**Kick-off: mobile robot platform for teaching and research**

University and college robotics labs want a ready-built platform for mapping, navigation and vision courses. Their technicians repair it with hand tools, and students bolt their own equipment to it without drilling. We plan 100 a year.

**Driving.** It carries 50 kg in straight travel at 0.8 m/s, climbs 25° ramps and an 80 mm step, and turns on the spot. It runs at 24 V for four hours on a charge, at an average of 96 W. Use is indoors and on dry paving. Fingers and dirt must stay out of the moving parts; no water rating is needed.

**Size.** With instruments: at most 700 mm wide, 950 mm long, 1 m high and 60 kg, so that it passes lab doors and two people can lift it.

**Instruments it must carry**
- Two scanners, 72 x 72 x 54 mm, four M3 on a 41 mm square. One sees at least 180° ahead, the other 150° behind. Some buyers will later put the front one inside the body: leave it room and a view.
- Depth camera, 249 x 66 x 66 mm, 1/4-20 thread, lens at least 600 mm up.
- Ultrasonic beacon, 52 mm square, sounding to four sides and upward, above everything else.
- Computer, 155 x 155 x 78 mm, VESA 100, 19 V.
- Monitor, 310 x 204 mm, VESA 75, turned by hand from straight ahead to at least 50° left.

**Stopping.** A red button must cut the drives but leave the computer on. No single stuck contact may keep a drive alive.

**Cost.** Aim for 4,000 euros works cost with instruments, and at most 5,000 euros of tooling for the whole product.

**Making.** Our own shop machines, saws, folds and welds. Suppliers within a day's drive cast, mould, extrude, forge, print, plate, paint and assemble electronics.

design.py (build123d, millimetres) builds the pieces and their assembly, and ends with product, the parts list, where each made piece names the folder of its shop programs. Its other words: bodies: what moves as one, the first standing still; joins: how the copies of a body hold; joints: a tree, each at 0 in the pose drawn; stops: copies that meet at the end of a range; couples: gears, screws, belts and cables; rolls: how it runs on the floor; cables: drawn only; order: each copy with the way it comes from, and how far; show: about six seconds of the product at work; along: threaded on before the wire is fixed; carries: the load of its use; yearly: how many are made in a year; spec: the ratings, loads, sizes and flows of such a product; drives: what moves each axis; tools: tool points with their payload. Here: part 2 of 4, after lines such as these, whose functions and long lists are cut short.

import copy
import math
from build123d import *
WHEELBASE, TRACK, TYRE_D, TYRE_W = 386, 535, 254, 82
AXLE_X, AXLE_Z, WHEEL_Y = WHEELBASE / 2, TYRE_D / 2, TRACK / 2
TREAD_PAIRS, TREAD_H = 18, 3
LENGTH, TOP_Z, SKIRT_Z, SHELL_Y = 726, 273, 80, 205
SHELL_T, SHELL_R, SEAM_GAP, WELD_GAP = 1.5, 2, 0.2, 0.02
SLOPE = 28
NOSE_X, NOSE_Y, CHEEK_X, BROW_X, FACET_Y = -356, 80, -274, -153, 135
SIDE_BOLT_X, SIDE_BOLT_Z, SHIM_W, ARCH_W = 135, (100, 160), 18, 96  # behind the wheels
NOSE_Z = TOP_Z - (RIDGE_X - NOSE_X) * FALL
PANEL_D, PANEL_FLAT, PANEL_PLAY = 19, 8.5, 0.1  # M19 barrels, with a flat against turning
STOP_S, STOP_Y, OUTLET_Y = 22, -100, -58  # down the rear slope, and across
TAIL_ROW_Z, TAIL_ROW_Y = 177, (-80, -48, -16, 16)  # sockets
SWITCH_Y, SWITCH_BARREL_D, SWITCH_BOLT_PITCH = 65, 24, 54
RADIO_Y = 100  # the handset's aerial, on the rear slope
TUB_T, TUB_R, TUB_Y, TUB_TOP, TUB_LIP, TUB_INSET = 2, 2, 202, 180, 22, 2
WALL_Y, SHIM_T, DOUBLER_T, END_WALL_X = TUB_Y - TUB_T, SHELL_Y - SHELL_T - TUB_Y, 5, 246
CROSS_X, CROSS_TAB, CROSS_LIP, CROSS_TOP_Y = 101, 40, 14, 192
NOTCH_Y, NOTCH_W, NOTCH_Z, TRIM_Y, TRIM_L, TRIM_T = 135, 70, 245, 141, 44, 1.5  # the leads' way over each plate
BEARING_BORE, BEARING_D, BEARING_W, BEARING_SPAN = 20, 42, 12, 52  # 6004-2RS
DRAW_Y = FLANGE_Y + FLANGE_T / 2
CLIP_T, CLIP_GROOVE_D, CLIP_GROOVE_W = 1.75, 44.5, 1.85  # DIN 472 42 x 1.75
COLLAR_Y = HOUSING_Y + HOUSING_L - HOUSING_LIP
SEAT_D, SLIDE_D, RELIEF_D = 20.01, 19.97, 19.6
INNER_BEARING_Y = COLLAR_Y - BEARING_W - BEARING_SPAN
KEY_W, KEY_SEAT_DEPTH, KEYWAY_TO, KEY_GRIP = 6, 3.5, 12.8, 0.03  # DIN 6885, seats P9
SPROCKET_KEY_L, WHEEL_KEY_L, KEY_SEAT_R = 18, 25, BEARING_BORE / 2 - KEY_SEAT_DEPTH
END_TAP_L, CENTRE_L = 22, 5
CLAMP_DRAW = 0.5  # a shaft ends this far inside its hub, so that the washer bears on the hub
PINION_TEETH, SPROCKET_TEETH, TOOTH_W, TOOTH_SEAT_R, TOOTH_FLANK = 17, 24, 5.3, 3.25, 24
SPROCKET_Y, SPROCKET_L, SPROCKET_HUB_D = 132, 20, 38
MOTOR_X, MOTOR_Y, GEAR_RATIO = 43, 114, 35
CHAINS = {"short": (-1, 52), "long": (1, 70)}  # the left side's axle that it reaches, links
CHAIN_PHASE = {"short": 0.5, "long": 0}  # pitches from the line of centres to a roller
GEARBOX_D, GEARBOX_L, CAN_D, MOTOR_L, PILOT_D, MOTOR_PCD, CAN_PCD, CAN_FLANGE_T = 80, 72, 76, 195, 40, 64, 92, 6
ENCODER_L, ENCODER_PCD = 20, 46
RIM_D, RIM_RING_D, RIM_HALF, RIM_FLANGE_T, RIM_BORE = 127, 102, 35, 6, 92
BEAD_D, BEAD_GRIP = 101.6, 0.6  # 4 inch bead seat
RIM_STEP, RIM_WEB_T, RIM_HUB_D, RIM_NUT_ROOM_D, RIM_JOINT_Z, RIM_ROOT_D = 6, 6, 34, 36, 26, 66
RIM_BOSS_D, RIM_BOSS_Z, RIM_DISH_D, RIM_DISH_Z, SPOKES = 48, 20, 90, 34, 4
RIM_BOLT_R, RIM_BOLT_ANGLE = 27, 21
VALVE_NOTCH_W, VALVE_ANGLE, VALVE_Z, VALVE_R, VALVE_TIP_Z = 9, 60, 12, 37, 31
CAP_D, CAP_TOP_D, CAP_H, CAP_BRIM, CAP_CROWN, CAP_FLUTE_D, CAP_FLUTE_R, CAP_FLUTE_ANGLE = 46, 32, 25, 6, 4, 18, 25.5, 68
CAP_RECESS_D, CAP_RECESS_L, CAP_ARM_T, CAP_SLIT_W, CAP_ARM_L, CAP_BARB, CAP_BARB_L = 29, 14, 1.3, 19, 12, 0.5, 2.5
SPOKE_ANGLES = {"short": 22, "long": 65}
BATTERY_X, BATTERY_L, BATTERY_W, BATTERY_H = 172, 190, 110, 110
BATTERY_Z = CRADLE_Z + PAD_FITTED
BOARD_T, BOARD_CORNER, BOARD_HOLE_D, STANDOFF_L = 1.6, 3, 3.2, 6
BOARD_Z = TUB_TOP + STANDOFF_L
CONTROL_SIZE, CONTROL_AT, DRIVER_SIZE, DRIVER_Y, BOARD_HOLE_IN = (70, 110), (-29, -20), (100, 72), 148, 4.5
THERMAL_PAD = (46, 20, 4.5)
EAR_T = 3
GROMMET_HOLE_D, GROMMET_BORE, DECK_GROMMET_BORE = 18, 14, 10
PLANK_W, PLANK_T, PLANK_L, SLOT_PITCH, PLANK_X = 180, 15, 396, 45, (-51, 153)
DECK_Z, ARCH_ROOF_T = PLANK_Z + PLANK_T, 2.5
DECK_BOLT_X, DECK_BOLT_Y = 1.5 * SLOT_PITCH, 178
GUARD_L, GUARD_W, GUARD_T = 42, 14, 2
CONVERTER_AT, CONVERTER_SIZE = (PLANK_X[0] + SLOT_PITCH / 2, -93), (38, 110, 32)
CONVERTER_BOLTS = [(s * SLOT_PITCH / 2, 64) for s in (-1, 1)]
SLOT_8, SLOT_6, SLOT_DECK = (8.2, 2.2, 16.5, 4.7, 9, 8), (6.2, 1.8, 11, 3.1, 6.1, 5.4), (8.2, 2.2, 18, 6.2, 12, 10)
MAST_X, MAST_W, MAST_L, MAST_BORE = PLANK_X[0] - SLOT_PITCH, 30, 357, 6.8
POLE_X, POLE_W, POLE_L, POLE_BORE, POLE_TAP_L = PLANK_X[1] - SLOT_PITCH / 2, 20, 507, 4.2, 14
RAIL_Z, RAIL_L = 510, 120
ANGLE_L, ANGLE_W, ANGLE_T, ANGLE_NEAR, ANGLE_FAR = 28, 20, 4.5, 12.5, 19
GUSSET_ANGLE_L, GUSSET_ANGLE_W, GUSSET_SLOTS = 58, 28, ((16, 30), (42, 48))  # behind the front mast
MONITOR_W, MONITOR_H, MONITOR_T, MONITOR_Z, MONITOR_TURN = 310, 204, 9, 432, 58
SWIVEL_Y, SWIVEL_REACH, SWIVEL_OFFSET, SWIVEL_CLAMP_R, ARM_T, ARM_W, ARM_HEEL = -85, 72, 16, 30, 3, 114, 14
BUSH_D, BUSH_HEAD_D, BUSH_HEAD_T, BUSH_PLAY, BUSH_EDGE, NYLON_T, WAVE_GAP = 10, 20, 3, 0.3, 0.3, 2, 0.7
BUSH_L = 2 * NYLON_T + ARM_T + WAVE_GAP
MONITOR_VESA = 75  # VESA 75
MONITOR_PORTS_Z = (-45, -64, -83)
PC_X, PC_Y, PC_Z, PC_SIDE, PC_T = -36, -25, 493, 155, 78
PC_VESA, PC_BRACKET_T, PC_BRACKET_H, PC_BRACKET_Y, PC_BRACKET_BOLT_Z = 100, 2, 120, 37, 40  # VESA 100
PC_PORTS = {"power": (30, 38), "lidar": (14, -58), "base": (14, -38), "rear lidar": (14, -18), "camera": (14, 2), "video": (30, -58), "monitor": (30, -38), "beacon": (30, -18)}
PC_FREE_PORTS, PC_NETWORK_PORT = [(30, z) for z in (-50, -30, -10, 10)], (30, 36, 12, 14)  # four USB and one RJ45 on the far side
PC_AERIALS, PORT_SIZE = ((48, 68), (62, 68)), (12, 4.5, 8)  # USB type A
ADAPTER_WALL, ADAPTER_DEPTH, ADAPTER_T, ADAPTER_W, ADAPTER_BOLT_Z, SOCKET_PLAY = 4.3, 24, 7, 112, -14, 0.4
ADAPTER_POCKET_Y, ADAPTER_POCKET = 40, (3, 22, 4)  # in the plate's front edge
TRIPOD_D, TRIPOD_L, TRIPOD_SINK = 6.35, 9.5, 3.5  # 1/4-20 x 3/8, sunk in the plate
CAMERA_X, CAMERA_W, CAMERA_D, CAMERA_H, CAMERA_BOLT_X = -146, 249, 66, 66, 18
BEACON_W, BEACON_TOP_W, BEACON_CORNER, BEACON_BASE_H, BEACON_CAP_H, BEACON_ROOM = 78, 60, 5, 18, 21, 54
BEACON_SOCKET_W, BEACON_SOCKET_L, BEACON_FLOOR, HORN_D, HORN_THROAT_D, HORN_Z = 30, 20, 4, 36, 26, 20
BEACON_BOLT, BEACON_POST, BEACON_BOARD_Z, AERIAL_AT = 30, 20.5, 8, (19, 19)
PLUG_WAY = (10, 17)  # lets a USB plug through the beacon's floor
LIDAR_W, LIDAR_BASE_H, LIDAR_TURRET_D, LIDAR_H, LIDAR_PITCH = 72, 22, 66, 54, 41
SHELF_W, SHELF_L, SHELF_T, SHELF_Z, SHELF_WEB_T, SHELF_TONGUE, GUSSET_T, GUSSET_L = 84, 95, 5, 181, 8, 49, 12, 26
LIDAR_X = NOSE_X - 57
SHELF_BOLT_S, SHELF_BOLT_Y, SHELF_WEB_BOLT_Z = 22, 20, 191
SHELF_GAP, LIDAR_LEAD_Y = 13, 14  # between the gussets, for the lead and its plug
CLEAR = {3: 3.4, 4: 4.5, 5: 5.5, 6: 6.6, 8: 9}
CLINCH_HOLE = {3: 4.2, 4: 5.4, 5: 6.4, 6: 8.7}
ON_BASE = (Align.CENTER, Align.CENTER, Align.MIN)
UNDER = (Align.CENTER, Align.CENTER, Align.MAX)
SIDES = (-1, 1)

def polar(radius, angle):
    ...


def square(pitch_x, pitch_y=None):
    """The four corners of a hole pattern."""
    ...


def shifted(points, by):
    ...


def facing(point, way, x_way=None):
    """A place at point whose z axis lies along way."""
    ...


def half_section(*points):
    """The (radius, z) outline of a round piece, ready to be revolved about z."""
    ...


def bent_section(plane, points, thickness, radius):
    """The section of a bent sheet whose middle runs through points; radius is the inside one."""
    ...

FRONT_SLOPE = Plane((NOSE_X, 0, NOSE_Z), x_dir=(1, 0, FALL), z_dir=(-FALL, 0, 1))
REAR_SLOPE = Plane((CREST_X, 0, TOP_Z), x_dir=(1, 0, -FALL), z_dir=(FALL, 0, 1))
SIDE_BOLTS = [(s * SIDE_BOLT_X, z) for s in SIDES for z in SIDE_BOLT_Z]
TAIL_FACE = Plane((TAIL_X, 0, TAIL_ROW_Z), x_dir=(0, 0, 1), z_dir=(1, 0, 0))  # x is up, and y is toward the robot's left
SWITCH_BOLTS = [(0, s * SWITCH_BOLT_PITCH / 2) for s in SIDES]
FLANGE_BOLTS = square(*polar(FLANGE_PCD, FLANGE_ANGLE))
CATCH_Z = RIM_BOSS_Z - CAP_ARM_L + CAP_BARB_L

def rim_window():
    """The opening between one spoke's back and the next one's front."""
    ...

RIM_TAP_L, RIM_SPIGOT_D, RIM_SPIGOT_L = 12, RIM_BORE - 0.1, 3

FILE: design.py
RIM_BOLTS = [polar(RIM_BOLT_R, RIM_BOLT_ANGLE + k * 360 / SPOKES) for k in range(SPOKES)]


def make_outer_rim():
    """The bright flange with four swept, dished spokes; their backs are centred in the barrel."""
    pad, edge, spigot, room, seat = BEAD_D / 2 - 0.5, RIM_D / 2, RIM_SPIGOT_D / 2, RIM_NUT_ROOM_D / 2, RIM_HALF - RIM_FLANGE_T
    with BuildPart() as rim:
        revolve(half_section((room, CATCH_Z), (room + 1, CATCH_Z), (room + 1, RIM_STEP), (RIM_ROOT_D / 2, RIM_STEP), (spigot, RIM_JOINT_Z - RIM_SPIGOT_L), (spigot, RIM_JOINT_Z), (pad, RIM_JOINT_Z), (pad, seat),
                             (edge - 1, seat), (edge, seat + 1), (edge, RIM_HALF - 1), (edge - 1, RIM_HALF), (RIM_RING_D / 2 - 1, RIM_HALF), (RIM_DISH_D / 2, RIM_DISH_Z),
                             (RIM_BOSS_D / 2, RIM_BOSS_Z), (room, RIM_BOSS_Z)), Axis.Z)
        with BuildSketch():
            with PolarLocations(0, SPOKES):
                add(rim_window())
        extrude(amount=RIM_HALF, mode=Mode.SUBTRACT)
        with Locations((0, 0, RIM_STEP)), PolarLocations(RIM_BOLT_R, SPOKES, RIM_BOLT_ANGLE):  # M5
            Cylinder(5 / 2, RIM_TAP_L, align=ON_BASE, mode=Mode.SUBTRACT)
    return rim.part


def make_hub_cap():
    """Covers the nut. Four barbed arms catch behind a step in the rim; the flutes are its grip."""
    top, arm, catch = CAP_TOP_D / 2, RIM_NUT_ROOM_D / 2 - 0.1, CAP_BARB_L - CAP_ARM_L
    with BuildPart() as cap:
        revolve(half_section((arm - CAP_ARM_T, 0), (arm - CAP_ARM_T, -CAP_ARM_L), (arm - 0.3, -CAP_ARM_L), (arm + 0.1 + CAP_BARB, catch), (arm, catch), (arm, 0)), Axis.Z)
        with PolarLocations(arm, SPOKES, CAP_FLUTE_ANGLE):
            Box(arm, CAP_SLIT_W, CAP_ARM_L, align=UNDER, mode=Mode.SUBTRACT)
        revolve(half_section((0, 0), (CAP_D / 2, 0), (CAP_D / 2, CAP_BRIM), (top, CAP_H - CAP_CROWN), (top, CAP_H - 1), (top - 1, CAP_H), (0, CAP_H)), Axis.Z)
        with PolarLocations(CAP_FLUTE_R, SPOKES, CAP_FLUTE_ANGLE):
            Cylinder(CAP_FLUTE_D / 2, CAP_H, align=ON_BASE, mode=Mode.SUBTRACT)
        Cylinder(CAP_RECESS_D / 2, CAP_RECESS_L, align=ON_BASE, mode=Mode.SUBTRACT)
    return cap.part


CROWN_R, BEAD_Z = TYRE_D / 2 - TREAD_H, RIM_HALF - RIM_FLANGE_T
SIDEWALL_RING = (80, TYRE_W / 2 - 1.6)  # radius, and place across the tyre
TYRE_ROOM = [(BEAD_D / 2, BEAD_Z - 8), (66, BEAD_Z - 5), (88, TYRE_W / 2 - 5), (110, 26), (CROWN_R - 6, 0)]


def tyre_room(inset):
    """The section of the room inside the tyre, less inset all round."""
    (r0, z0), (r1, z1), (r2, z2), (r3, z3), (r4, _) = TYRE_ROOM
    with BuildSketch(Plane.XZ) as room:
        with BuildLine():
            Polyline((r0 + inset, 0), (r0 + inset, z0 - inset), (r1, z1 - inset))
            ThreePointArc((r1, z1 - inset), (r2, z2 - inset), (r3 - 0.7 * inset, z3 - 0.7 * inset))
            RadiusArc((r3 - 0.7 * inset, z3 - 0.7 * inset), (r4 - inset, 0), 46)
            mirror(about=Plane.XZ)
        make_face()
    return room.sketch


def make_tyre():
    """3.00-4, with a zigzag centre rib, and long and short shoulder blocks in turn."""
    shoulder, wall, heel = (CROWN_R - 3.5, 23), (100, TYRE_W / 2 - 0.6), (RIM_D / 2 + 1, BEAD_Z + 3)
    with BuildSketch(Plane.XZ) as carcass:
        with BuildLine():
            Polyline((BEAD_D / 2 - BEAD_GRIP / 2, 0), (BEAD_D / 2 - BEAD_GRIP / 2, BEAD_Z), (RIM_D / 2, BEAD_Z), heel)
            ThreePointArc(heel, (80, TYRE_W / 2 - 1.4), wall)
            ThreePointArc(wall, (114, 35.5), shoulder)
            RadiusArc(shoulder, (CROWN_R, 6), 52)
            Polyline((CROWN_R, 6), (TYRE_D / 2, 5), (TYRE_D / 2, 0.8), (TYRE_D / 2 - 1.5, 0))
            mirror(about=Plane.XZ)
        make_face()
    with BuildSketch(Plane.XZ) as tread:
        with BuildLine():
            RadiusArc((TYRE_D / 2 - 0.2, 7), (TYRE_D / 2 - 3.5, 24), -55)
            RadiusArc((TYRE_D / 2 - 3.5, 24), (110, TYRE_W / 2 - 1.3), -21)
            Polyline((110, TYRE_W / 2 - 1.3), (106, 34), (116, 23), (CROWN_R - 3, 7), (TYRE_D / 2 - 0.2, 7))
        make_face()
    step, blocks = 180 / TREAD_PAIRS, []
    for reach in (37, 32):
        with BuildPart() as block:
            revolve(tread.sketch.rotate(Axis.Z, -step), Axis.Z, 2 * step)
            with BuildSketch(Plane.YZ) as plan:
                Polygon((-9, 10), (0, 13), (6, 11.5), (9, reach - 3), (3, reach), (-6, reach - 1), align=None)
            extrude(amount=TYRE_D, dir=(1, 0, 0), mode=Mode.INTERSECT)
        blocks.append(block.part)
    with BuildPart() as tooth:
        with BuildSketch(Plane.YZ.offset(CROWN_R - 3)):
            Polygon((-9, 3), (9, 3), (2, 9.5), align=None)
        extrude(amount=TREAD_H + 2.5, dir=(1, 0, 0))
    with BuildPart() as tyre:
        revolve(carcass.sketch, Axis.Z)
        with Locations(*[(0, 0, s * SIDEWALL_RING[1]) for s in SIDES]):
            Torus(SIDEWALL_RING[0], 1)
        revolve(tyre_room(0), Axis.Z, mode=Mode.SUBTRACT)
        Cylinder(BEAD_D / 2, 2 * TYRE_ROOM[0][1], mode=Mode.SUBTRACT)
        add([copy.deepcopy(lug).moved(Rot(flip, 0, 0) * Rot(0, 0, k * step + 3)) for flip in (0, 180) for k in range(2 * TREAD_PAIRS) for lug in (blocks[k % 2], tooth.part)])
    return tyre.part


def make_inner_tube():
    """Its bent valve points outboard, in the middle of a window between two spokes."""
    with BuildLine(Plane.XZ.rotated((0, 0, VALVE_ANGLE))) as stem:
        FilletPolyline((BEAD_D / 2 + 1, VALVE_Z), (VALVE_R, VALVE_Z), (VALVE_R, VALVE_TIP_Z), radius=7)
    with BuildPart() as tube:
        with BuildSketch(Plane(stem.line @ 0, z_dir=stem.line % 0)):
            Circle(3.5)
        sweep(path=stem.line)
        revolve(tyre_room(0.1), Axis.Z)
        revolve(tyre_room(1.3), Axis.Z, mode=Mode.SUBTRACT)
    return tube.part


# ---------------------------------------------------------------- deck, masts and mounts
def t_slot(sizes):
    """A T-slot whose mouth is at the origin and looks toward +y."""
    mouth, lip, width, straight, depth, floor = sizes
    half = [(mouth / 2, 0), (mouth / 2, -lip), (width / 2, -lip), (width / 2, -straight), (floor / 2, -depth)]
    with BuildSketch() as slot:
        Polygon(*[(-x, y) for x, y in half], *reversed(half), align=None)
    return slot.sketch


def post_section(width, slot, bore):
    with BuildSketch() as section:
        RectangleRounded(width, width, width / 15)
        with PolarLocations(0, 4), Locations((0, width / 2)):
            add(t_slot(slot), mode=Mode.SUBTRACT)
        Circle(bore / 2, mode=Mode.SUBTRACT)
    return section.sketch


def plank_section():
    """Three slots above, four arches below, and a groove in each edge."""
    arch = [(5.5, 0), (5.5, 2), (14, 2), (14, 4), (11, 8.5), (6, PLANK_T - ARCH_ROOF_T)]
    with BuildSketch() as section:
        RectangleRounded(PLANK_W, PLANK_T, 1, align=(Align.CENTER, Align.MIN))
        with Locations((0, PLANK_T)), GridLocations(SLOT_PITCH, 0, 3, 1):
            add(t_slot(SLOT_DECK), mode=Mode.SUBTRACT)
        with GridLocations(SLOT_PITCH, 0, 4, 1):
            Polygon(*arch, *[(-x, y) for x, y in reversed(arch)], align=None, mode=Mode.SUBTRACT)
        with Locations(*[(s * PLANK_W / 2, PLANK_T / 2) for s in SIDES]):
            Rectangle(12, 6, mode=Mode.SUBTRACT)
    return section.sketch


PLANK_HOLES = square(2 * DECK_BOLT_X, 2 * DECK_BOLT_Y) + [(POLE_X - PLANK_X[1], 0)]  # the last lies under the rear mast


def make_deck_plank():
    """Lies along z, with its slotted face toward +y."""
    with BuildPart() as plank:
        extrude(plank_section(), PLANK_L / 2, both=True)
        with BuildSketch(Plane.XZ):
            with Locations(*PLANK_HOLES):
                Circle(CLEAR[5] / 2)
        extrude(amount=-PLANK_T, mode=Mode.SUBTRACT)
    return plank.part


def make_front_mast():
    with BuildPart() as mast:
        extrude(post_section(MAST_W, SLOT_8, MAST_BORE), MAST_L)
    return mast.part


def make_rear_mast():
    with BuildPart() as mast:
        extrude(post_section(POLE_W, SLOT_6, POLE_BORE), POLE_L)
        with Locations(Pos(0, 0, POLE_L), Rot(180, 0, 0)):  # M5 in each end
            Hole(5 / 2, POLE_TAP_L)
    return mast.part


def make_cross_rail():
    with BuildPart() as rail:
        extrude(post_section(POLE_W, SLOT_6, POLE_BORE), RAIL_L)
    return rail.part


ARM_Z = RAIL_Z - POLE_W / 2 - NYLON_T
ARM_DROP = MONITOR_Z - ARM_Z


def make_monitor_arm():
    """Hangs under the cross rail and swivels about the origin."""
    x, edge = ARM_T / 2 - SWIVEL_REACH, SWIVEL_OFFSET + ARM_W / 2
    overrun = math.degrees(BUSH_PLAY / 2 / SWIVEL_CLAMP_R)
    with BuildLine() as sweep_of_clamp:
        CenterArc((0, 0), SWIVEL_CLAMP_R, 270 - MONITOR_TURN + overrun, MONITOR_TURN - 2 * overrun)
    with BuildPart() as arm:
        path = [(ARM_HEEL, -ARM_T / 2), (x, -ARM_T / 2), (x, ARM_DROP - MONITOR_VESA / 2 - 10)]
        extrude(bent_section(Plane.XZ.offset(-SWIVEL_OFFSET), path, ARM_T, ARM_T), ARM_W / 2, both=True)
        fillet(arm.edges().filter_by(Axis.X).group_by(Axis.Z)[0], 8)
        fillet(arm.edges().filter_by(Axis.Z).group_by(Axis.X)[-1].sort_by(Axis.Y)[0], 8)
        with BuildSketch():
            Polygon((ARM_HEEL, 8), (ARM_HEEL, edge), (x + 20, edge), align=None)
            Circle((BUSH_D + BUSH_PLAY) / 2)
            SlotArc(sweep_of_clamp.edge(), BUSH_D + BUSH_PLAY)
        extrude(amount=-ARM_T, mode=Mode.SUBTRACT)
        with Locations(*[facing((x, y, z), (1, 0, 0)) for y, z in shifted(square(MONITOR_VESA), (SWIVEL_OFFSET, ARM_DROP))]):
            Cylinder(CLEAR[4] / 2, ARM_T, mode=Mode.SUBTRACT)
    return arm.part


def make_swivel_bush():
    """Is screwed tight to the rail, so that only the wave washer under its head presses on the arm. The origin is in its seat."""
    with BuildPart() as bush:
        Cylinder(BUSH_D / 2, BUSH_L, align=ON_BASE)
        with Locations((0, 0, BUSH_L)):
            Cylinder(BUSH_HEAD_D / 2, BUSH_HEAD_T, align=ON_BASE)
        chamfer(bush.faces().sort_by(Axis.Z)[0].edges(), BUSH_EDGE)
        Hole(CLEAR[5] / 2)
    return bush.part


PC_STAND_OFF = PC_X - MAST_X - MAST_W / 2


def make_computer_bracket():
    """A hat section between the front mast and the computer, VESA 100. The origin is in the computer's face."""
    t, crown = PC_BRACKET_T, PC_BRACKET_T / 2 - PC_STAND_OFF
    half = [(-t / 2, PC_VESA / 2 + 10), (-t / 2, PC_BRACKET_Y), (crown, PC_BRACKET_Y)]
    with BuildPart() as bracket:
        extrude(bent_section(Plane.XY, half + [(x, -y) for x, y in reversed(half)], t, t), PC_BRACKET_H / 2, both=True)
        with BuildSketch(Plane.YZ):
            with Locations(*square(PC_VESA)):
                Circle(CLEAR[4] / 2)
            with Locations(*[(-PC_Y, s * PC_BRACKET_BOLT_Z) for s in SIDES]):
                Circle(CLEAR[5] / 2)
        extrude(amount=-PC_STAND_OFF, mode=Mode.SUBTRACT)
    return bracket.part


def make_camera_adapter():
    """A socket over the front mast, under a plate for the camera's 1/4-20 screw. The origin is on the mast's end."""
    socket = MAST_W + SOCKET_PLAY
    outside, front = socket + 2 * ADAPTER_WALL, CAMERA_X - MAST_X
    with BuildPart() as adapter:
        with BuildSketch() as plate:
            with Locations((front, 0)):
                Rectangle(outside / 2 - front, ADAPTER_W, align=(Align.MIN, Align.CENTER))
            chamfer(plate.vertices().group_by(Axis.X)[-1], 34)
        extrude(amount=ADAPTER_T)
        Box(outside, outside, ADAPTER_DEPTH, align=UNDER)
        Box(socket, socket, ADAPTER_DEPTH, align=UNDER, mode=Mode.SUBTRACT)
        chamfer(adapter.faces().sort_by(Axis.Z)[0].inner_wires()[0].edges(), 0.8)
        with Locations(facing((front + CAMERA_BOLT_X, 0, 0), (0, 0, -1))):
            CounterBoreHole(6.8 / 2, 12 / 2, TRIPOD_SINK, ADAPTER_T)
        with Locations((front, ADAPTER_POCKET_Y, ADAPTER_T / 2)):
            Box(*ADAPTER_POCKET, align=(Align.MIN, Align.CENTER, Align.CENTER), mode=Mode.SUBTRACT)
        with Locations(facing((0, -outside / 2, ADAPTER_BOLT_Z), (0, -1, 0))):
            Hole(CLEAR[5] / 2, 2 * ADAPTER_WALL)
    return adapter.part


def make_lidar_bracket():
    """Shelf, web with two gussets, and a tongue on the nose's slope. The origin is on the nose's top edge."""
    top, web = SHELF_Z - NOSE_Z, -SHELF_WEB_T
    tip, normal = Vector(polar(SHELF_TONGUE, SLOPE)), Vector(polar(SHELF_WEB_T, 90 + SLOPE))
    knee = (web, SHELF_WEB_T * math.tan(math.radians(45 - SLOPE / 2)))
    with BuildPart() as bracket:
        with BuildSketch(Plane.XZ):
            Polygon((0, 0), tuple(tip)[:2], tuple(tip + normal)[:2], knee, (web, top), (-SHELF_L, top), (-SHELF_L, top - SHELF_T), (0, top - SHELF_T), align=None)
        extrude(amount=SHELF_W / 2, both=True)
        with BuildSketch(*[Plane.XZ.offset(s * (SHELF_W - GUSSET_T) / 2) for s in SIDES]):
            Polygon(knee, (-GUSSET_L, top), (web, top), align=None)
        extrude(amount=GUSSET_T / 2, both=True)
        with Locations(*[(x, y, top) for x, y in shifted(square(LIDAR_PITCH), (LIDAR_X - NOSE_X, 0))]):
            Hole(CLEAR[3] / 2)
        with Locations((web - SHELF_GAP / 2, 0, top)):
            Box(SHELF_GAP, SHELF_W - 2 * GUSSET_T, SHELF_T, align=UNDER, mode=Mode.SUBTRACT)
        with Locations(facing((0, 0, SHELF_WEB_BOLT_Z - NOSE_Z), (1, 0, 0))):
            Hole(CLEAR[4] / 2, SHELF_WEB_T)
        with BuildSketch(Plane((0, 0, 0), FRONT_SLOPE.x_dir, FRONT_SLOPE.z_dir)):
            with Locations(*[(SHELF_BOLT_S, s * SHELF_BOLT_Y) for s in SIDES]):
                Circle(CLEAR[4] / 2)
        extrude(amount=SHELF_WEB_T, mode=Mode.SUBTRACT)
    return bracket.part


def beacon_plan(width, corner):
    with BuildSketch() as plan:
        Rectangle(width, width)
        chamfer(plan.vertices(), corner)
    return plan.sketch


def cut_horns():
    """Cuts a sound horn into each side of the part in hand."""
    with PolarLocations(BEACON_ROOM / 2 - 1, 4), Locations(facing((0, 0, HORN_Z), (1, 0, 0))):
        Cone(HORN_THROAT_D / 2, HORN_D / 2, (BEACON_W - BEACON_ROOM) / 2 + 1, align=ON_BASE, mode=Mode.SUBTRACT)


BEACON_POSTS = [(-BEACON_POST, BEACON_POST), (BEACON_POST, -BEACON_POST)]
BEACON_LEAD, BEACON_NOTCH = (-21.5, 7.5), (-17, 14, 9)  # the notch reaches the beacon's switch: its middle, width and height
BEACON_BOLT_Z = BEACON_BASE_H - 6


def make_beacon_base():
    """The origin is on the rear mast's end."""
    with BuildPart() as base:
        extrude(beacon_plan(BEACON_W, BEACON_CORNER), BEACON_BASE_H)
        with Locations((0, 0, BEACON_FLOOR)):
            Box(BEACON_ROOM, BEACON_ROOM, BEACON_BASE_H, align=ON_BASE, mode=Mode.SUBTRACT)
        cut_horns()
        Box(BEACON_SOCKET_W, BEACON_SOCKET_W, BEACON_SOCKET_L, align=UNDER)
        Box(POLE_W + SOCKET_PLAY, POLE_W + SOCKET_PLAY, BEACON_SOCKET_L, align=UNDER, mode=Mode.SUBTRACT)
        chamfer(base.faces().sort_by(Axis.Z)[0].inner_wires()[0].edges(), 0.8)
        with Locations(*BEACON_POSTS):
            Cylinder(3.5, BEACON_BOARD_Z, align=ON_BASE)
            with Locations((0, 0, BEACON_BOARD_Z)):
                Hole(2.3 / 2, BEACON_BOARD_Z - 1)
        Hole(CLEAR[5] / 2)
        with Locations(BEACON_LEAD):
            Box(*PLUG_WAY, BEACON_FLOOR, align=ON_BASE, mode=Mode.SUBTRACT)
        with Locations((BEACON_NOTCH[0], -BEACON_W / 2, BEACON_BASE_H)):
            Box(BEACON_NOTCH[1], BEACON_W - BEACON_ROOM + 2, BEACON_NOTCH[2], align=UNDER, mode=Mode.SUBTRACT)
        with Locations(*[facing((x, y, 0), (0, 0, -1)) for x, y in square(2 * BEACON_BOLT)]):
            CounterBoreHole(3.2 / 2, 6.4 / 2, BEACON_BOLT_Z)
    return base.part


def make_beacon_cap():
    """Has the same origin as the base."""
    top = BEACON_BASE_H + BEACON_CAP_H
    with BuildPart() as cap:
        with BuildSketch(Plane.XY.offset(BEACON_BASE_H)):
            add(beacon_plan(BEACON_W, BEACON_CORNER))
        with BuildSketch(Plane.XY.offset(top)):
            add(beacon_plan(BEACON_TOP_W, BEACON_CORNER))
        loft(ruled=True)
        Box(BEACON_ROOM, BEACON_ROOM, top - 3, align=ON_BASE, mode=Mode.SUBTRACT)
        cut_horns()
        with Locations((0, 0, top)):  # for the upward transducer
            Hole(HORN_THROAT_D / 2)
        with Locations(AERIAL_AT):
            Hole(4)
        with Locations(*[facing((x, y, BEACON_BASE_H), (0, 0, -1)) for x, y in square(2 * BEACON_BOLT)]):
            Hole(2.3 / 2, 8)
    return cap.part


# ---------------------------------------------------------------- standard parts
def hexagon(across_flats):
    with BuildSketch() as outline:
        RegularPolygon(across_flats / 2, 6, major_radius=False)
    return outline.sketch


def screw(d, length, head_d, head_h, key, domed):
    with BuildPart() as part:
        r, tip = head_d / 2, 0.12 * d
        with BuildSketch(Plane.XZ):
            with BuildLine():
                Polyline((0, head_h), (0, -length), (d / 2 - tip, -length), (d / 2, tip - length), (d / 2, 0), (r, 0))
                if domed:
                    Line((r, 0), (r, 0.15 * head_h))
                    RadiusArc((r, 0.15 * head_h), (0.45 * r + 0.3, head_h), -1.2 * r)
                    Line((0.45 * r + 0.3, head_h), (0, head_h))
                else:
                    Polyline((r, 0), (r, 0.9 * head_h), (0.9 * r, head_h), (0, head_h))
            make_face()
        revolve(axis=Axis.Z)
        extrude(Pos(0, 0, head_h) * hexagon(key), -0.55 * head_h, mode=Mode.SUBTRACT)
    return part.part


def make_cap_screw(d, length):
    """ISO 4762"""
    head_d, key = {3: (5.5, 2.5), 4: (7, 3), 5: (8.5, 4), 6: (10, 5), 8: (13, 6)}[d]
    return screw(d, length, head_d, d, key, False)


def make_button_screw(d, length):
    """ISO 7380"""
    return screw(d, length, *{3: (5.7, 1.65, 2), 4: (7.6, 2.2, 2.5), 5: (9.5, 2.75, 3), 6: (10.5, 3.3, 4), TRIPOD_D: (11.1, 3.35, 4)}[d], True)


def make_hex_screw(d, length):
    """ISO 4017"""
    across_flats, height = {5: (8, 3.5), 6: (10, 4)}[d]
    with BuildPart() as part:
        Cylinder(d / 2, length, align=UNDER)
        chamfer(part.edges().group_by(Axis.Z)[0], 0.6)
        extrude(hexagon(across_flats), height)
    return part.part


def make_tapping_screw(length):
    return screw(2.9, length, 5.5, 2.4, 2, True)


def make_ring(bore, outside, thickness):
    with BuildPart() as ring:
        Cylinder(outside / 2, thickness, align=ON_BASE)
        Hole(bore / 2)
    return ring.part


def make_bearing_ring(bore, outside):
    with BuildPart() as ring:
        add(make_ring(bore, outside, BEARING_W))
        chamfer(ring.edges().filter_by(GeomType.CIRCLE), 0.4)
    return ring.part


def make_nut(d, across_flats, height, collar=0):
    with BuildPart() as nut:
        extrude(hexagon(across_flats), height)
        if collar:
            with Locations((0, 0, height)):
                Cone(0.47 * across_flats, 0.4 * across_flats, collar, align=ON_BASE)
        Hole(d / 2)
    return nut.part


def make_clinch_nut(d):
    outside, height = {4: (7.9, 2), 5: (8.7, 2), 6: (11, 4)}[d]
    with BuildPart() as nut:
        Cylinder(outside / 2, height, align=ON_BASE)
        Cylinder(CLINCH_HOLE[d] / 2, 0.9, align=UNDER)
        Hole(d / 2)
    return nut.part


SLOT_NUT_H = {SLOT_8: 4.2, SLOT_6: 3.2}


def make_slot_nut(slot):
    """M5; it lies along x, under the lips of a slot whose mouth is at z = 0."""
    _, lip, width, straight, _, floor = slot
    half = [(width / 2 - 0.5, -lip), (width / 2 - 0.5, 0.2 - straight), (floor / 2 + 0.4, -lip - SLOT_NUT_H[slot])]
    with BuildPart() as nut:
        with BuildSketch(Plane.YZ):
            Polygon(*[(-x, y) for x, y in half], *reversed(half), align=None)
        extrude(amount=5.5, both=True)
        Hole(5 / 2, 10)
    return nut.part


def make_key(width, length, form):
    """DIN 6885, form A with round ends or B with square ones; it lies along z, on x = 0."""
    with BuildPart() as key:
        with BuildSketch(Plane.YZ):
            {"A": SlotOverall, "B": Rectangle}[form](length, width, rotation=90)
        extrude(amount=width)
    return key.part


def make_circlip():
    """DIN 472 42 x 1.75, as it sits in its groove."""
    with BuildPart() as clip:
        with BuildSketch():
            Circle(CLIP_GROOVE_D / 2)
            with Locations((0, 0.8)):
                Circle(CLIP_GROOVE_D / 2 - 3.3, mode=Mode.SUBTRACT)
            Rectangle(7, CLIP_GROOVE_D, align=(Align.CENTER, Align.MIN), mode=Mode.SUBTRACT)
        extrude(amount=CLIP_T)
    return clip.part


def make_grommet(bore, panel, hole_d=GROMMET_HOLE_D):
    """A blind one has no bore."""
    hole = hole_d / 2
    with BuildPart() as grommet:
        revolve(half_section((bore / 2, -panel - 1.5), (hole + 2, -panel - 1.5), (hole + 2, -panel), (hole, -panel), (hole, 0), (hole + 2, 0), (hole + 2, 1.5), (bore / 2, 1.5)), Axis.Z)
    return grommet.part


def make_edge_trim():
    """Grips the edge of a sheet, which lies in z = 0 and runs along y."""
    with BuildPart() as trim:
        with Locations((0, 0, TRIM_T)):
            Box(5.5, TRIM_L, 9, align=UNDER)
        fillet(trim.edges().filter_by(Axis.Y).group_by(Axis.Z)[-1], 1.4)
        Box(1.3, TRIM_L, 9, align=UNDER, mode=Mode.SUBTRACT)
    return trim.part


def make_corner_bracket(length, width, slots):
    """Die-cast, for slotted profiles. Its legs lie on z = 0 and x = 0."""
    with BuildPart() as bracket:
        with BuildSketch(Plane.XZ):
            Polygon((0, 0), (length, 0), (length, ANGLE_T), (ANGLE_T, length), (0, length), align=None)
        extrude(amount=width / 2, both=True)
        with Locations((ANGLE_T, 0, ANGLE_T)):
            Box(length, width - 5, length, align=(Align.MIN, Align.CENTER, Align.MIN), mode=Mode.SUBTRACT)
        for leg in (Plane.XY, Plane.ZY):
            with BuildSketch(leg):
                for near, far in slots:
                    SlotCenterPoint(((near + far) / 2, 0), (far, 0), CLEAR[5])
            extrude(amount=ANGLE_T, both=True, mode=Mode.SUBTRACT)
    return bracket.part


def make_corner_guard():
    """Covers the deck's corner at the origin, whose edges run along +x and +y."""
    corner = (Align.MIN, Align.MIN, Align.MAX)
    with BuildPart() as guard:
        with Locations((-GUARD_T, -GUARD_T, GUARD_T)):
            Box(GUARD_L, GUARD_L, PLANK_T + GUARD_T - 1, align=corner)
        fillet(guard.edges().group_by(Axis.Z)[-1] + guard.edges().filter_by(Axis.Z), 1.5)
        Box(GUARD_L, GUARD_L, PLANK_T, align=corner, mode=Mode.SUBTRACT)
        with Locations((GUARD_W, GUARD_W, GUARD_T)):
            Box(GUARD_L, GUARD_L, GUARD_T, align=corner, mode=Mode.SUBTRACT)
    return guard.part


# ---------------------------------------------------------------- bought units
SHAFT_SHOULDER, SHAFT_END = SPROCKET_Y - MOTOR_Y, SPROCKET_Y + SPROCKET_L - CLAMP_DRAW - MOTOR_Y
SHAFT_KEY_Z, JOURNAL_R = SHAFT_SHOULDER + SPROCKET_L / 2, 12.5
MOTOR_BOLT_PLACES = [polar(MOTOR_PCD / 2, 45 + 90 * k) for k in range(4)]
CAN_BOLTS = [polar(CAN_PCD / 2, 45 + 90 * k) for k in range(4)]
BRUSH_TERMINALS = [(s * 8, 27) for s in SIDES]


def make_gearbox_case():
    """The origin, here and in the motor's other parts, is in the gearbox's mounting face."""
    box = GEARBOX_D / 2 - 1
    with BuildPart() as case:
        with BuildSketch(Plane.XY.offset(-GEARBOX_L)):
            RectangleRounded(GEARBOX_D, GEARBOX_D, 8)
            Circle(31, mode=Mode.SUBTRACT)
        extrude(amount=12)
        revolve(half_section((JOURNAL_R + 0.05, 3), (PILOT_D / 2 - 0.5, 3), (PILOT_D / 2, 2.5), (PILOT_D / 2, 0), (box - 1, 0), (box, -1), (box, -GEARBOX_L),
                             (8.5, -GEARBOX_L), (8.5, 6 - GEARBOX_L), (31, 6 - GEARBOX_L), (31, -20), (JOURNAL_R + 0.05, -20)), Axis.Z)
        with Locations(*MOTOR_BOLT_PLACES):
            Hole(6 / 2, 15)
        with Locations(*CAN_BOLTS):
            Hole(5 / 2)
    return case.part


def make_sun_gear():
    """The gearbox's input, pressed on the motor's shaft."""
    with BuildPart() as sun:
        revolve(half_section((0, -45), (8, -45), (8, 1 - GEARBOX_L), (5, 1 - GEARBOX_L), (5, -52), (0, -52)), Axis.Z)
    return sun.part

def make_motor_case():
    """Magnet can with flange, end shields and brush terminals."""
    can = CAN_D / 2
    with BuildPart() as case:
        with BuildSketch(Plane.XY.offset(-GEARBOX_L)):
            RectangleRounded(GEARBOX_D, GEARBOX_D, 8)
            Circle(5.05, mode=Mode.SUBTRACT)
            with Locations(*CAN_BOLTS):
                Circle(CLEAR[5] / 2, mode=Mode.SUBTRACT)
        extrude(amount=-CAN_FLANGE_T)
        revolve(half_section((can, -GEARBOX_L), (can, 3 - MOTOR_L), (can - 3, -MOTOR_L), (3.05, -MOTOR_L), (3.05, 10 - MOTOR_L), (26, 10 - MOTOR_L), (26, -GEARBOX_L)), Axis.Z)
        with Locations(*[facing((s * ENCODER_PCD / 2, 0, -MOTOR_L), (0, 0, -1)) for s in SIDES]):
            Hole(3 / 2, 8)
        with Locations(*[(x, y, -MOTOR_L) for x, y in BRUSH_TERMINALS]):
            Cylinder(3, 2, align=UNDER)
    return case.part


def make_gearbox_shaft():
    """Planet carrier and output shaft."""
    r = SLIDE_D / 2
    with BuildPart() as shaft:
        revolve(half_section((0, SHAFT_END), (r - 0.5, SHAFT_END), (r, SHAFT_END - 0.5), (r, SHAFT_SHOULDER), (JOURNAL_R, SHAFT_SHOULDER), (JOURNAL_R, -20.1), (30, -20.1),
                             (30, 6.1 - GEARBOX_L), (8.5, 6.1 - GEARBOX_L), (8.5, -44), (0, -44)), Axis.Z)
        with Locations((0, 0, SHAFT_END)):
            Hole(8 / 2, END_TAP_L)
        with Locations((KEY_SEAT_R, 0, SHAFT_KEY_Z - SPROCKET_KEY_L / 2)):
            Box(KEY_W, KEY_W - KEY_GRIP, SPROCKET_L, align=(Align.MIN, Align.CENTER, Align.MIN), mode=Mode.SUBTRACT)
    return shaft.part


def make_motor_rotor():
    """Armature and commutator, with a tail shaft for the encoder."""
    with BuildPart() as rotor:
        revolve(half_section((0, -53), (5, -53), (5, -GEARBOX_L - 6.1), (9, -GEARBOX_L - 6.1), (9, -GEARBOX_L - 12), (25.3, -GEARBOX_L - 12), (25.3, 34 - MOTOR_L),
                             (12, 34 - MOTOR_L), (12, 10.1 - MOTOR_L), (3, 10.1 - MOTOR_L), (3, 6 - ENCODER_L - MOTOR_L), (0, 6 - ENCODER_L - MOTOR_L)), Axis.Z)
    return rotor.part


def make_encoder_case():
    """Sits on the motor's tail, along +z."""
    with BuildPart() as case:
        Cylinder(18, ENCODER_L, align=ON_BASE)
        with BuildSketch():
            SlotCenterToCenter(ENCODER_PCD, 10)
        extrude(amount=4)
        with Locations((0, 18, ENCODER_L / 2)):  # keyed socket
            Box(14, 10, 7)
        Cylinder(15, ENCODER_L - 3, align=ON_BASE, mode=Mode.SUBTRACT)
        with GridLocations(ENCODER_PCD, 0, 2, 1):
            Hole(CLEAR[3] / 2)
    return case.part


def make_encoder_disc():
    with BuildPart() as disc:
        revolve(half_section((3, 2), (6, 2), (6, 9), (14, 9), (14, 10), (6, 10), (6, 12), (3, 12)), Axis.Z)
    return disc.part


BATTERY_POSTS, POST_H, POST_TAP_L = [(-38, 76), (-38, -76)], 6, 12  # plus, minus
BATTERY_LOOPS = [(-38, -29), (38, 29)]


def make_battery():
    with BuildPart() as battery:
        Box(BATTERY_W, BATTERY_L, BATTERY_H, align=ON_BASE)
        fillet(battery.edges().filter_by(Axis.Z), 6)
        with Locations(*[(x, y, BATTERY_H) for x, y in BATTERY_POSTS]):
            Cylinder(7, POST_H, align=ON_BASE)
        with Locations((*BATTERY_POSTS[0], BATTERY_H + POST_H)):  # M6
            Hole(6 / 2, POST_TAP_L)
        with BuildSketch(*[Plane((x, y, BATTERY_H), x_dir=(0, 1, 0), z_dir=(1, 0, 0)) for x, y in BATTERY_LOOPS]):  # lifting loops
            RectangleRounded(62, 56, 12)
            RectangleRounded(52, 46, 7, mode=Mode.SUBTRACT)
        extrude(amount=5, both=True)
    return battery.part


def make_cased_unit(size, bolts, terminals, ear=EAR_T, screw_d=4):
    """A case with an ear at each screw and keyed terminals on top."""
    with BuildPart() as unit:
        Box(*size, align=ON_BASE)
        chamfer(unit.edges().group_by(Axis.Z)[-1], 1)
        with BuildSketch():
            for x, y in bolts:
                root = (0, y) if abs(x) > size[0] / 2 + 4 else (min(max(x, -size[0] / 2), size[0] / 2) * 0.8, math.copysign(size[1] / 2 - 4, y))
                SlotCenterPoint(((x + root[0]) / 2, (y + root[1]) / 2), (x, y), 2.4 * screw_d)
            with Locations(*bolts):
                Circle(CLEAR[screw_d] / 2, mode=Mode.SUBTRACT)
        extrude(amount=ear)
        for x, y in terminals:
            with Locations((x, y, size[2])):
                Box(8, 8, TERMINAL_H, align=ON_BASE)
    return unit.part


TERMINAL_H = 5
FUSE_SIZE, FUSE_BOLT, FUSE_TERMINALS = (24, 32, 22), (0, 28), {"out": (0, 7), "charge": (0, -7)}
RELAY_SIZE, RELAY_TERMINALS = (30, 30, 30), {"common": (-10, 10), "make": (10, 10), "rest": (0, 0), "coil": (0, -10)}
BUS_SIZE = (54, 26, 18)
BUS_TERMINALS = {"plus": (20, -6), "minus": (20, 6), "control": (8, -6), "relay": (8, 6), "power": (-8, -6), "left": (-8, 6), "right": (-20, -6), "charge": (-20, 6)}
BREAKER_SIZE = (24, 84, 24)
BREAKER_TERMINALS = {name: (0, 33 - 11 * k) for k, name in enumerate(("in", "monitor", "camera", "deck", "inner outlet", "outer outlet", "USB"))}
RECEIVER_SIZE, RECEIVER_TERMINALS = (24, 40, 13), {"out": (0, 10), "aerial": (5, -10)}
POWER_SIZE, POWER_TERMINALS = (84, 110, 40), {"in": (30, 0), **{k: (0, 18 * k - 36) for k in range(5)}}

CONVERTER_TERMINALS = {"in": (8, 44), "out": (-8, 44)}
CONVERTER_CAP, CONVERTER_SCREWS_Z = 10, (4.5, 13)


def make_converter():
    """Each end cap is held by two small screws through the case's side."""
    width, length, height = CONVERTER_SIZE
    with BuildPart() as converter:
        add(make_cased_unit(CONVERTER_SIZE, CONVERTER_BOLTS, CONVERTER_TERMINALS.values(), ANGLE_T, 5))
        cut_seam(Plane.XZ.offset(length / 2 - 1.5), width, height, (0, height / 2))
        with Locations(*[facing((-width / 2, s * (length - CONVERTER_CAP) / 2, z), (-1, 0, 0)) for s in SIDES for z in CONVERTER_SCREWS_Z]):
            Cone(2, 1.4, 0.8, align=ON_BASE)
            Hole(0.7, 1)
    return converter.part


PANEL_THREAD_L = 12


def panel_barrel(flange_d, flange_h, depth):
    """Adds a flange, an M19 x 1 barrel with a flat, and the contact block behind it to the part in hand."""
    Cylinder(PANEL_D / 2, PANEL_THREAD_L, align=UNDER)
    split(bisect_by=Plane.YZ.offset(PANEL_FLAT), keep=Keep.BOTTOM)
    Cylinder(flange_d / 2, flange_h, align=ON_BASE)
    Cylinder(PANEL_D / 2 - 1.5, depth, align=UNDER)


STOP_DEPTH, SOCKET_DEPTH, SOCKET_H = 32, 18, 8
SWITCH_BODY_D, SWITCH_FLANGE, SWITCH_DEPTH, RADIO_STUD_L = 44, (68, 8), 40, 12


def make_stop_body():
    with BuildPart() as body:
        panel_barrel(24, 13, STOP_DEPTH)
        with Locations((0, 0, 13)):
            Hole(7, 10)
    return body.part


def make_stop_button():
    with BuildPart() as button:
        revolve(half_section((0, 6), (7, 6), (7, 16), (10, 16), (10, 22), (15, 25), (15, 28), (12, 29.5), (0, 30)), Axis.Z)
    return button.part


def make_main_switch():
    """Rotary isolator, screwed to the panel from behind."""
    with BuildPart() as switch:
        with BuildSketch():
            SlotOverall(SWITCH_FLANGE[0], SWITCH_BODY_D / 2, rotation=90)
            with Locations(*SWITCH_BOLTS):  # M5
                Circle(5 / 2, mode=Mode.SUBTRACT)
        extrude(amount=-SWITCH_FLANGE[1])
        Cylinder(SWITCH_BODY_D / 2, SWITCH_DEPTH, align=UNDER)
        Cylinder(SWITCH_BARREL_D / 2, 7, align=ON_BASE)
        Box(22, 7, 20, align=ON_BASE)
    return switch.part


def make_radio_aerial():
    """A stub on an M8 stud, through which its coaxial lead leaves."""
    with BuildPart() as aerial:
        revolve(half_section((0, -RADIO_STUD_L), (4, -RADIO_STUD_L), (4, 0), (8, 0), (8, 6), (5, 10), (4, 48), (2.5, 50), (0, 50)), Axis.Z)
    return aerial.part


def make_socket():
    """GX20 round socket with a keyway."""
    with BuildPart() as socket:
        panel_barrel(24, 2, SOCKET_DEPTH)
        Cylinder(PANEL_D / 2, SOCKET_H, align=ON_BASE)
        with Locations((0, 0, SOCKET_H)):
            Hole(7, SOCKET_H)
            Box(16, 2, SOCKET_H, align=(Align.MIN, Align.CENTER, Align.MAX), mode=Mode.SUBTRACT)
    return socket.part


def make_usb_socket():
    with BuildPart() as socket:
        panel_barrel(24, 3, SOCKET_DEPTH)
        with Locations((0, 0, 3)):
            Box(*PORT_SIZE, align=UNDER, mode=Mode.SUBTRACT)
    return socket.part


def make_outlet_plug():
    """GX20 plug in a rubber boot; its lead leaves at the foot of the boot."""
    with BuildPart() as plug:
        revolve(half_section((0, 0), (7, 0), (7, SOCKET_H), (10, SOCKET_H), (10, 3), (16, 3), (16, 14), (11, 30), (11, 36), (8, 42), (7, 58), (4.5, 62), (4, 71), (2.5, 73), (0, 73)), Axis.Z)
    return plug.part


PLUG_L = 34


def make_plug():
    """A moulded plug on a lead; the origin is in the port's mouth."""
    with BuildPart() as plug:
        Box(15, 8, 22, align=ON_BASE)
        fillet(plug.edges().filter_by(Axis.Z), 2.5)
        Box(PORT_SIZE[0], PORT_SIZE[1] + 0.06, PORT_SIZE[2], align=UNDER)  # the port's springs grip it
        with Locations((0, 0, 22)):
            Cone(3.8, 3, PLUG_L - 22, align=ON_BASE)
    return plug.part


def make_lidar():
    """Stands on its base; the scan window looks toward -x."""
    with BuildPart() as lidar:
        Box(LIDAR_W, LIDAR_W, LIDAR_BASE_H, align=ON_BASE)
        fillet(lidar.edges().filter_by(Axis.Z), 7)
        Cylinder(LIDAR_TURRET_D / 2, LIDAR_H, align=ON_BASE)
        fillet(lidar.edges().group_by(Axis.Z)[-1], 4)
        with BuildSketch(Plane.YZ.offset(-LIDAR_TURRET_D / 2)):
            with Locations((0, LIDAR_H - 12)):
                SlotOverall(44, 13)
        extrude(amount=11, mode=Mode.SUBTRACT)
        with Locations(*[facing((x, y, 0), (0, 0, -1)) for x, y in square(LIDAR_PITCH)]):
            Hole(3 / 2, 9)
    return lidar.part


CAMERA_FOOT_H, CAMERA_HEAD_Z, CAMERA_KEEL_Z, CAMERA_SEAM_X, CAMERA_FOOT_CAP = 17, 24, 20, 6, 14
SEAM_W = 0.6


def cut_seam(plane, width, height, at=(0, 0)):
    """Cuts the joint between two covers of a case, round a rectangular section of the part in hand."""
    with BuildSketch(plane) as joint:
        with Locations(at):
            Rectangle(width + 2 * SEAM_W, height + 2 * SEAM_W)
            Rectangle(width - 2 * SEAM_W, height - 2 * SEAM_W, mode=Mode.SUBTRACT)
    extrude(joint.sketch, SEAM_W / 2, both=True, mode=Mode.SUBTRACT)


def make_camera():
    """Depth camera on its foot; the origin is under the foot's front edge."""
    half, rear = CAMERA_W / 2, (Align.MIN, Align.CENTER, Align.MIN)
    with BuildPart() as camera:
        with BuildSketch(Plane.XZ):
            Polygon((0, CAMERA_HEAD_Z + 1), (1, CAMERA_HEAD_Z), (2 * CAMERA_SEAM_X, CAMERA_HEAD_Z), (CAMERA_D - 2, CAMERA_KEEL_Z), (CAMERA_D, CAMERA_KEEL_Z + 2), (CAMERA_D, CAMERA_H), (5, CAMERA_H), (0, CAMERA_H - 3), align=None)
            Polygon((0, 0), (29, 0), (29, 10), (25, CAMERA_FOOT_H), (5, CAMERA_FOOT_H), (0, 12), align=None)
        extrude(amount=half, both=True)
        cut_seam(Plane.YZ.offset(CAMERA_SEAM_X), CAMERA_W, CAMERA_H - CAMERA_HEAD_Z, (0, (CAMERA_H + CAMERA_HEAD_Z) / 2))
        with Locations(*[(0, s * (half - CAMERA_FOOT_CAP), 0) for s in SIDES]):  # the microphone bar's end caps
            Box(SEAM_W, SEAM_W, CAMERA_FOOT_H, align=rear, mode=Mode.SUBTRACT)
        with Locations((6, 0, 0)):
            Box(46, 70, CAMERA_HEAD_Z, align=rear)
            Box(16, CAMERA_W - 24, CAMERA_HEAD_Z, align=rear)
        with BuildSketch(*[Plane.XZ.offset(s * half) for s in SIDES]):  # cooling ribs
            with Locations(((CAMERA_D + CAMERA_SEAM_X) / 2, (CAMERA_H + CAMERA_HEAD_Z) / 2)):
                with GridLocations(6, 0, 13, 1):
                    Rectangle(2.4, 60, rotation=-32)
                Rectangle(CAMERA_D - CAMERA_SEAM_X - 4, CAMERA_H - CAMERA_HEAD_Z - 6, mode=Mode.INTERSECT)
        extrude(amount=1.5, both=True, mode=Mode.SUBTRACT)
        with BuildSketch(Plane.YZ):  # lens and lamp
            with Locations((96, CAMERA_H - 21)):
                Circle(14)
            with Locations((-106, CAMERA_H - 23)):
                Circle(6)
        extrude(amount=1, mode=Mode.SUBTRACT)
        with Locations(facing((CAMERA_BOLT_X, 0, 0), (0, 0, -1))):  # 1/4-20 tripod thread
            Hole(TRIPOD_D / 2, 8)
    return camera.part


def make_screen():
    with BuildPart() as screen:
        with Locations((0, 5, MONITOR_T)):
            Box(MONITOR_W - 10, MONITOR_H - 24, 1, align=UNDER)
    return screen.part


def make_monitor():
    """The origin is in the middle of its back, and the screen looks along +z."""
    with BuildPart() as monitor:
        with BuildSketch():
            RectangleRounded(MONITOR_W, MONITOR_H, 5)
            with Locations((8 - MONITOR_W / 2, 8 - MONITOR_H / 2)):
                Circle(4.5, mode=Mode.SUBTRACT)
        extrude(amount=MONITOR_T)
        chamfer(monitor.faces().sort_by(Axis.Z)[-1].outer_wire().edges(), 0.8)
        add(make_screen(), mode=Mode.SUBTRACT)
        with Locations(*[facing((x, y, 0), (0, 0, -1)) for x, y in square(MONITOR_VESA)]):
            Hole(4 / 2, 6.5)
        with Locations(*MONITOR_PORTS):
            Box(*PORT_SIZE, align=UNDER, mode=Mode.SUBTRACT)
    return monitor.part


MONITOR_PORTS = [facing((MONITOR_W / 2, z, MONITOR_T / 2), (1, 0, 0), (0, 1, 0)) for z in MONITOR_PORTS_Z]
PC_PORT_PLACES = {name: facing((x, -PC_SIDE / 2, z), (0, -1, 0), (0, 0, 1)) for name, (x, z) in PC_PORTS.items()}
PC_AERIAL_PLACES = [facing((x, -PC_SIDE / 2, z), (0, -1, 0), (0, 0, -1)) for x, z in PC_AERIALS]
SMA_D, SMA_PITCH = 6.35, 0.706  # 1/4-36
PC_SEAM_X = 3.5  # the lid wraps round base and rear panel
PC_PANEL = (34, -5, 56, 130, 0.8)  # middle across and up, width, height, thickness


def make_computer():
    """The origin is in the middle of its VESA face."""
    with BuildPart() as computer:
        Box(PC_T, PC_SIDE, PC_SIDE, align=(Align.MIN, Align.CENTER, Align.CENTER))
        chamfer(computer.edges().filter_by(Axis.Y), 2)
        cut_seam(Plane.YZ.offset(PC_SEAM_X), PC_SIDE, PC_SIDE)
        cut_seam(Plane.XZ.offset(PC_SIDE / 2 - PC_SEAM_X), PC_T, PC_SIDE, (PC_T / 2, 0))
        with BuildSketch(Plane.XZ.offset(PC_SIDE / 2)):
            with Locations(PC_PANEL[:2]):
                Rectangle(*PC_PANEL[2:4])
        extrude(amount=-PC_PANEL[4], mode=Mode.SUBTRACT)
        with BuildSketch(Plane.YZ.offset(PC_T)):  # air inlets
            with GridLocations(9, 0, 11, 1):
                Rectangle(4, 90)
        extrude(amount=-2, mode=Mode.SUBTRACT)
        with Locations(*[facing((0, y, z), (-1, 0, 0)) for y, z in square(PC_VESA)]):
            Hole(4 / 2, 8)
        with Locations(*PC_PORT_PLACES.values(), *[facing((x, PC_SIDE / 2, z), (0, 1, 0), (0, 0, 1)) for x, z in PC_FREE_PORTS]):
            Box(*PORT_SIZE, align=UNDER, mode=Mode.SUBTRACT)
        with Locations(facing((PC_NETWORK_PORT[0], PC_SIDE / 2, PC_NETWORK_PORT[1]), (0, 1, 0), (0, 0, 1))):
            Box(*PC_NETWORK_PORT[2:], 14, align=UNDER, mode=Mode.SUBTRACT)
        with Locations(*PC_AERIAL_PLACES):
            Hole(SMA_D / 2, 6)
    return computer.part


def make_computer_panel():
    with BuildPart() as panel:
        with BuildSketch(Plane.XZ.offset(PC_SIDE / 2)):
            with Locations(PC_PANEL[:2]):
                Rectangle(*PC_PANEL[2:4])
            with Locations((47, 8)), GridLocations(6.5, 7, 3, 15):
                Rectangle(4, 4, mode=Mode.SUBTRACT)
            with Locations(*PC_PORTS.values()):
                Rectangle(PORT_SIZE[1], PORT_SIZE[0], mode=Mode.SUBTRACT)
        extrude(amount=-PC_PANEL[4])
    return panel.part


def make_aerial():
    """Wi-Fi rod on an SMA knuckle, folded down along +x."""
    with BuildPart() as aerial:
        Cylinder(SMA_D / 2, 5, align=UNDER)
        extrude(hexagon(8), 3)
        revolve(half_section((0, 3), (3, 3), (3, 4), (4.5, 4), (4.5, 8), (3.6, 8), (3.6, 9), (4.5, 9), (4.5, 20), (0, 20)), Axis.Z)
        with Locations(facing((-5, 0, 18), (1, 0, 0))):
            Cone(5.5, 4, 108, align=ON_BASE)
    return aerial.part


def make_beacon():
    """Ultrasonic beacon: a board with five transducers and a stub aerial; it has the housing's origin."""
    with BuildPart() as beacon:
        with BuildSketch(Plane.XY.offset(BEACON_BOARD_Z)):
            Rectangle(BEACON_ROOM - 2, BEACON_ROOM - 2)
            with Locations(*BEACON_POSTS):
                Circle(3.2 / 2, mode=Mode.SUBTRACT)
        extrude(amount=BOARD_T)
        with Locations((0, 0, BEACON_BOARD_Z)):
            Box(30, 30, 18, align=ON_BASE)
            Cylinder(8, 29, align=ON_BASE)
        with PolarLocations(14, 4), Locations(facing((0, 0, HORN_Z), (1, 0, 0))):
            Cylinder(11, BEACON_ROOM / 2 - 15, align=ON_BASE)
            with Locations((0, 0, BEACON_ROOM / 2 - 15)), PolarLocations(6, 8):  # grille
                Hole(1.5, 1)
        with Locations((*AERIAL_AT, BEACON_BOARD_Z)):
            Cone(3.6, 2.2, 57, align=ON_BASE)
        fillet(beacon.edges().group_by(Axis.Z)[-1], 2)
    return beacon.part


def make_thermal_pad():
    """Squeezed by a ninth between a driver board's bridges and the tray."""
    with BuildPart() as pad:
        Box(*THERMAL_PAD, align=UNDER)
    return pad.part


# ---------------------------------------------------------------- places
UP, DOWN, FORE, AFT, LEFT, RIGHT = (0, 0, 1), (0, 0, -1), (-1, 0, 0), (1, 0, 0), (0, -1, 0), (0, 1, 0)
FLIP = Rot(180, 0, 0)
# A side's z axis points outboard along the axles; the right side is the left one turned half round.
SIDE_PLACES = [Rot(0, 0, turn) * Plane.XZ.location * Pos(0, AXLE_Z) for turn in (0, 180)]
STATIONS = [(side, kind) for side in SIDE_PLACES for kind in CHAINS]
WHEEL_NAMES, SIDE_NAMES = ["front left wheel", "rear left wheel", "rear right wheel", "front right wheel"], ["left", "right"]


def wheel_angle(kind):
    step = 360 / SPROCKET_TEETH
    return step * (CHAIN_PHASE[kind] + round(SPOKE_ANGLES[kind] / step - CHAIN_PHASE[kind]))


AXLES = [side * Pos(CHAINS[kind][0] * AXLE_X, 0) for side, kind in STATIONS]
HOUSINGS = [axle * Rot(0, 0, 90 - 90 * CHAINS[kind][0]) for axle, (_, kind) in zip(AXLES, STATIONS)]  # +x leads away from the pinion
HOUSING_BOLTS = [housing * Pos(x, y, TUB_Y) for housing in HOUSINGS for x, y in FLANGE_BOLTS]
DRAW_SCREWS = [housing * facing((END_WALL_X - AXLE_X, 0, DRAW_Y), AFT) for housing in HOUSINGS]
DOUBLERS = [facing((a * AXLE_X, s * (WALL_Y - DOUBLER_T / 2), AXLE_Z), (0, -a, 0), (a, 0, 0)) * Pos(0, 0, -DOUBLER_T / 2) for s in SIDES for a in SIDES]
WHEELS = [axle * Rot(0, 0, wheel_angle(kind)) for axle, (_, kind) in zip(AXLES, STATIONS)]
RIMS = [wheel * Pos(0, 0, WHEEL_Y) for wheel in WHEELS]
MOTORS = [side * Pos(-MOTOR_X, 0, MOTOR_Y) for side in SIDE_PLACES]
ENCODERS = [motor * Pos(0, 0, -MOTOR_L) * Rot(0, 180, 0) for motor in MOTORS]
BEARINGS_Y = (COLLAR_Y - BEARING_W, INNER_BEARING_Y)
SPROCKET_PLACES = {"short": Pos(0, 0, SPROCKET_Y + SPROCKET_L) * FLIP, "long": Pos(0, 0, SPROCKET_Y)}
TRIMS = [(x, s * TRIM_Y, NOTCH_Z) for x, sides in ((-CROSS_X - TUB_T / 2, (-1,)), (CROSS_X + TUB_T / 2, SIDES), (END_WALL_X - TUB_T / 2, SIDES)) for s in sides]
SIDE_SCREWS = [side * Pos(x, z - AXLE_Z, SHELL_Y) for side in SIDE_PLACES for x, z in SIDE_BOLTS]
SHIMS = [side * Pos(s * SIDE_BOLT_X, -AXLE_Z, TUB_Y) for side in SIDE_PLACES for s in SIDES]
PLUS_POST = Pos(BATTERY_X, 0, BATTERY_Z) * Pos(*BATTERY_POSTS[0], BATTERY_H + POST_H)
FUSE_HOLDER = PLUS_POST * Pos(-FUSE_BOLT[0], -FUSE_BOLT[1])
BOARDS = [Pos(*CONTROL_AT, BOARD_Z), Pos(0, DRIVER_Y, BOARD_Z) * Rot(0, 0, 180), Pos(0, -DRIVER_Y, BOARD_Z)]
STOP, OUTLET, RADIO = (REAR_SLOPE.location * Pos(STOP_S, y) for y in (STOP_Y, OUTLET_Y, RADIO_Y))
TAIL_ROW = [TAIL_FACE.location * Pos(0, -y) for y in TAIL_ROW_Y]
SWITCH = TAIL_FACE.location * Pos(0, -SWITCH_Y, -SHELL_T)
SHELF_BOLTS = [FRONT_SLOPE.location * Pos(SHELF_BOLT_S, s * SHELF_BOLT_Y) for s in SIDES] + [facing((NOSE_X, 0, SHELF_WEB_BOLT_Z), FORE)]
FRONT_LIDAR = Pos(LIDAR_X, 0, SHELF_Z - SHELF_T) * FLIP
GUARD_CORNERS = [(PLANK_X[0] - PLANK_W / 2, -1), (PLANK_X[1] + PLANK_W / 2, -1), (PLANK_X[1] + PLANK_W / 2, 1), (PLANK_X[0] - PLANK_W / 2, 1)]
MAST_FEET = [facing((MAST_X, s * MAST_W / 2, DECK_Z), UP, (0, s, 0)) for s in SIDES]
POLE_FEET = [facing((POLE_X + s * POLE_W / 2, 0, DECK_Z), UP, (s, 0, 0)) for s in SIDES]
RAIL_CORNERS = [facing((MAST_X, -MAST_W / 2, RAIL_Z + s * POLE_W / 2), (0, 0, s), LEFT) for s in (1, -1)]  # the lower one
MAST_GUSSET = facing((MAST_X + MAST_W / 2, 0, DECK_Z), UP, AFT)
UPRIGHT_LEG = facing((0, 0, ANGLE_FAR), AFT, UP)
ON_LEG = Pos(0, 0, ANGLE_T)
# Where a screw meets a slot: the origin is in the slot's mouth, and x runs along the slot.
DECK_SLOTS = [foot * Pos(ANGLE_FAR, 0) for foot in MAST_FEET] + [foot * Pos(ANGLE_NEAR, 0) * Rot(0, 0, 90) for foot in POLE_FEET]
DECK_SLOTS += [facing((x, y, DECK_Z), UP, RIGHT) for x, y in shifted(CONVERTER_BOLTS, CONVERTER_AT) + [(MAST_X + SLOT_PITCH, 0)]]
MAST_SLOTS = [corner * UPRIGHT_LEG for corner in MAST_FEET + RAIL_CORNERS] + [MAST_GUSSET * facing((0, 0, sum(slot) / 2), AFT, UP) for slot in GUSSET_SLOTS]
PC_SLOTS = [facing((MAST_X + MAST_W / 2, 0, PC_Z + s * PC_BRACKET_BOLT_Z), AFT, UP) for s in SIDES]
MAST_TOP, POLE_TOP = Pos(MAST_X, 0, DECK_Z + MAST_L), Pos(POLE_X, 0, DECK_Z + POLE_L)
ADAPTER_SLOT = MAST_TOP * facing((0, -MAST_W / 2, ADAPTER_BOLT_Z), LEFT, UP)
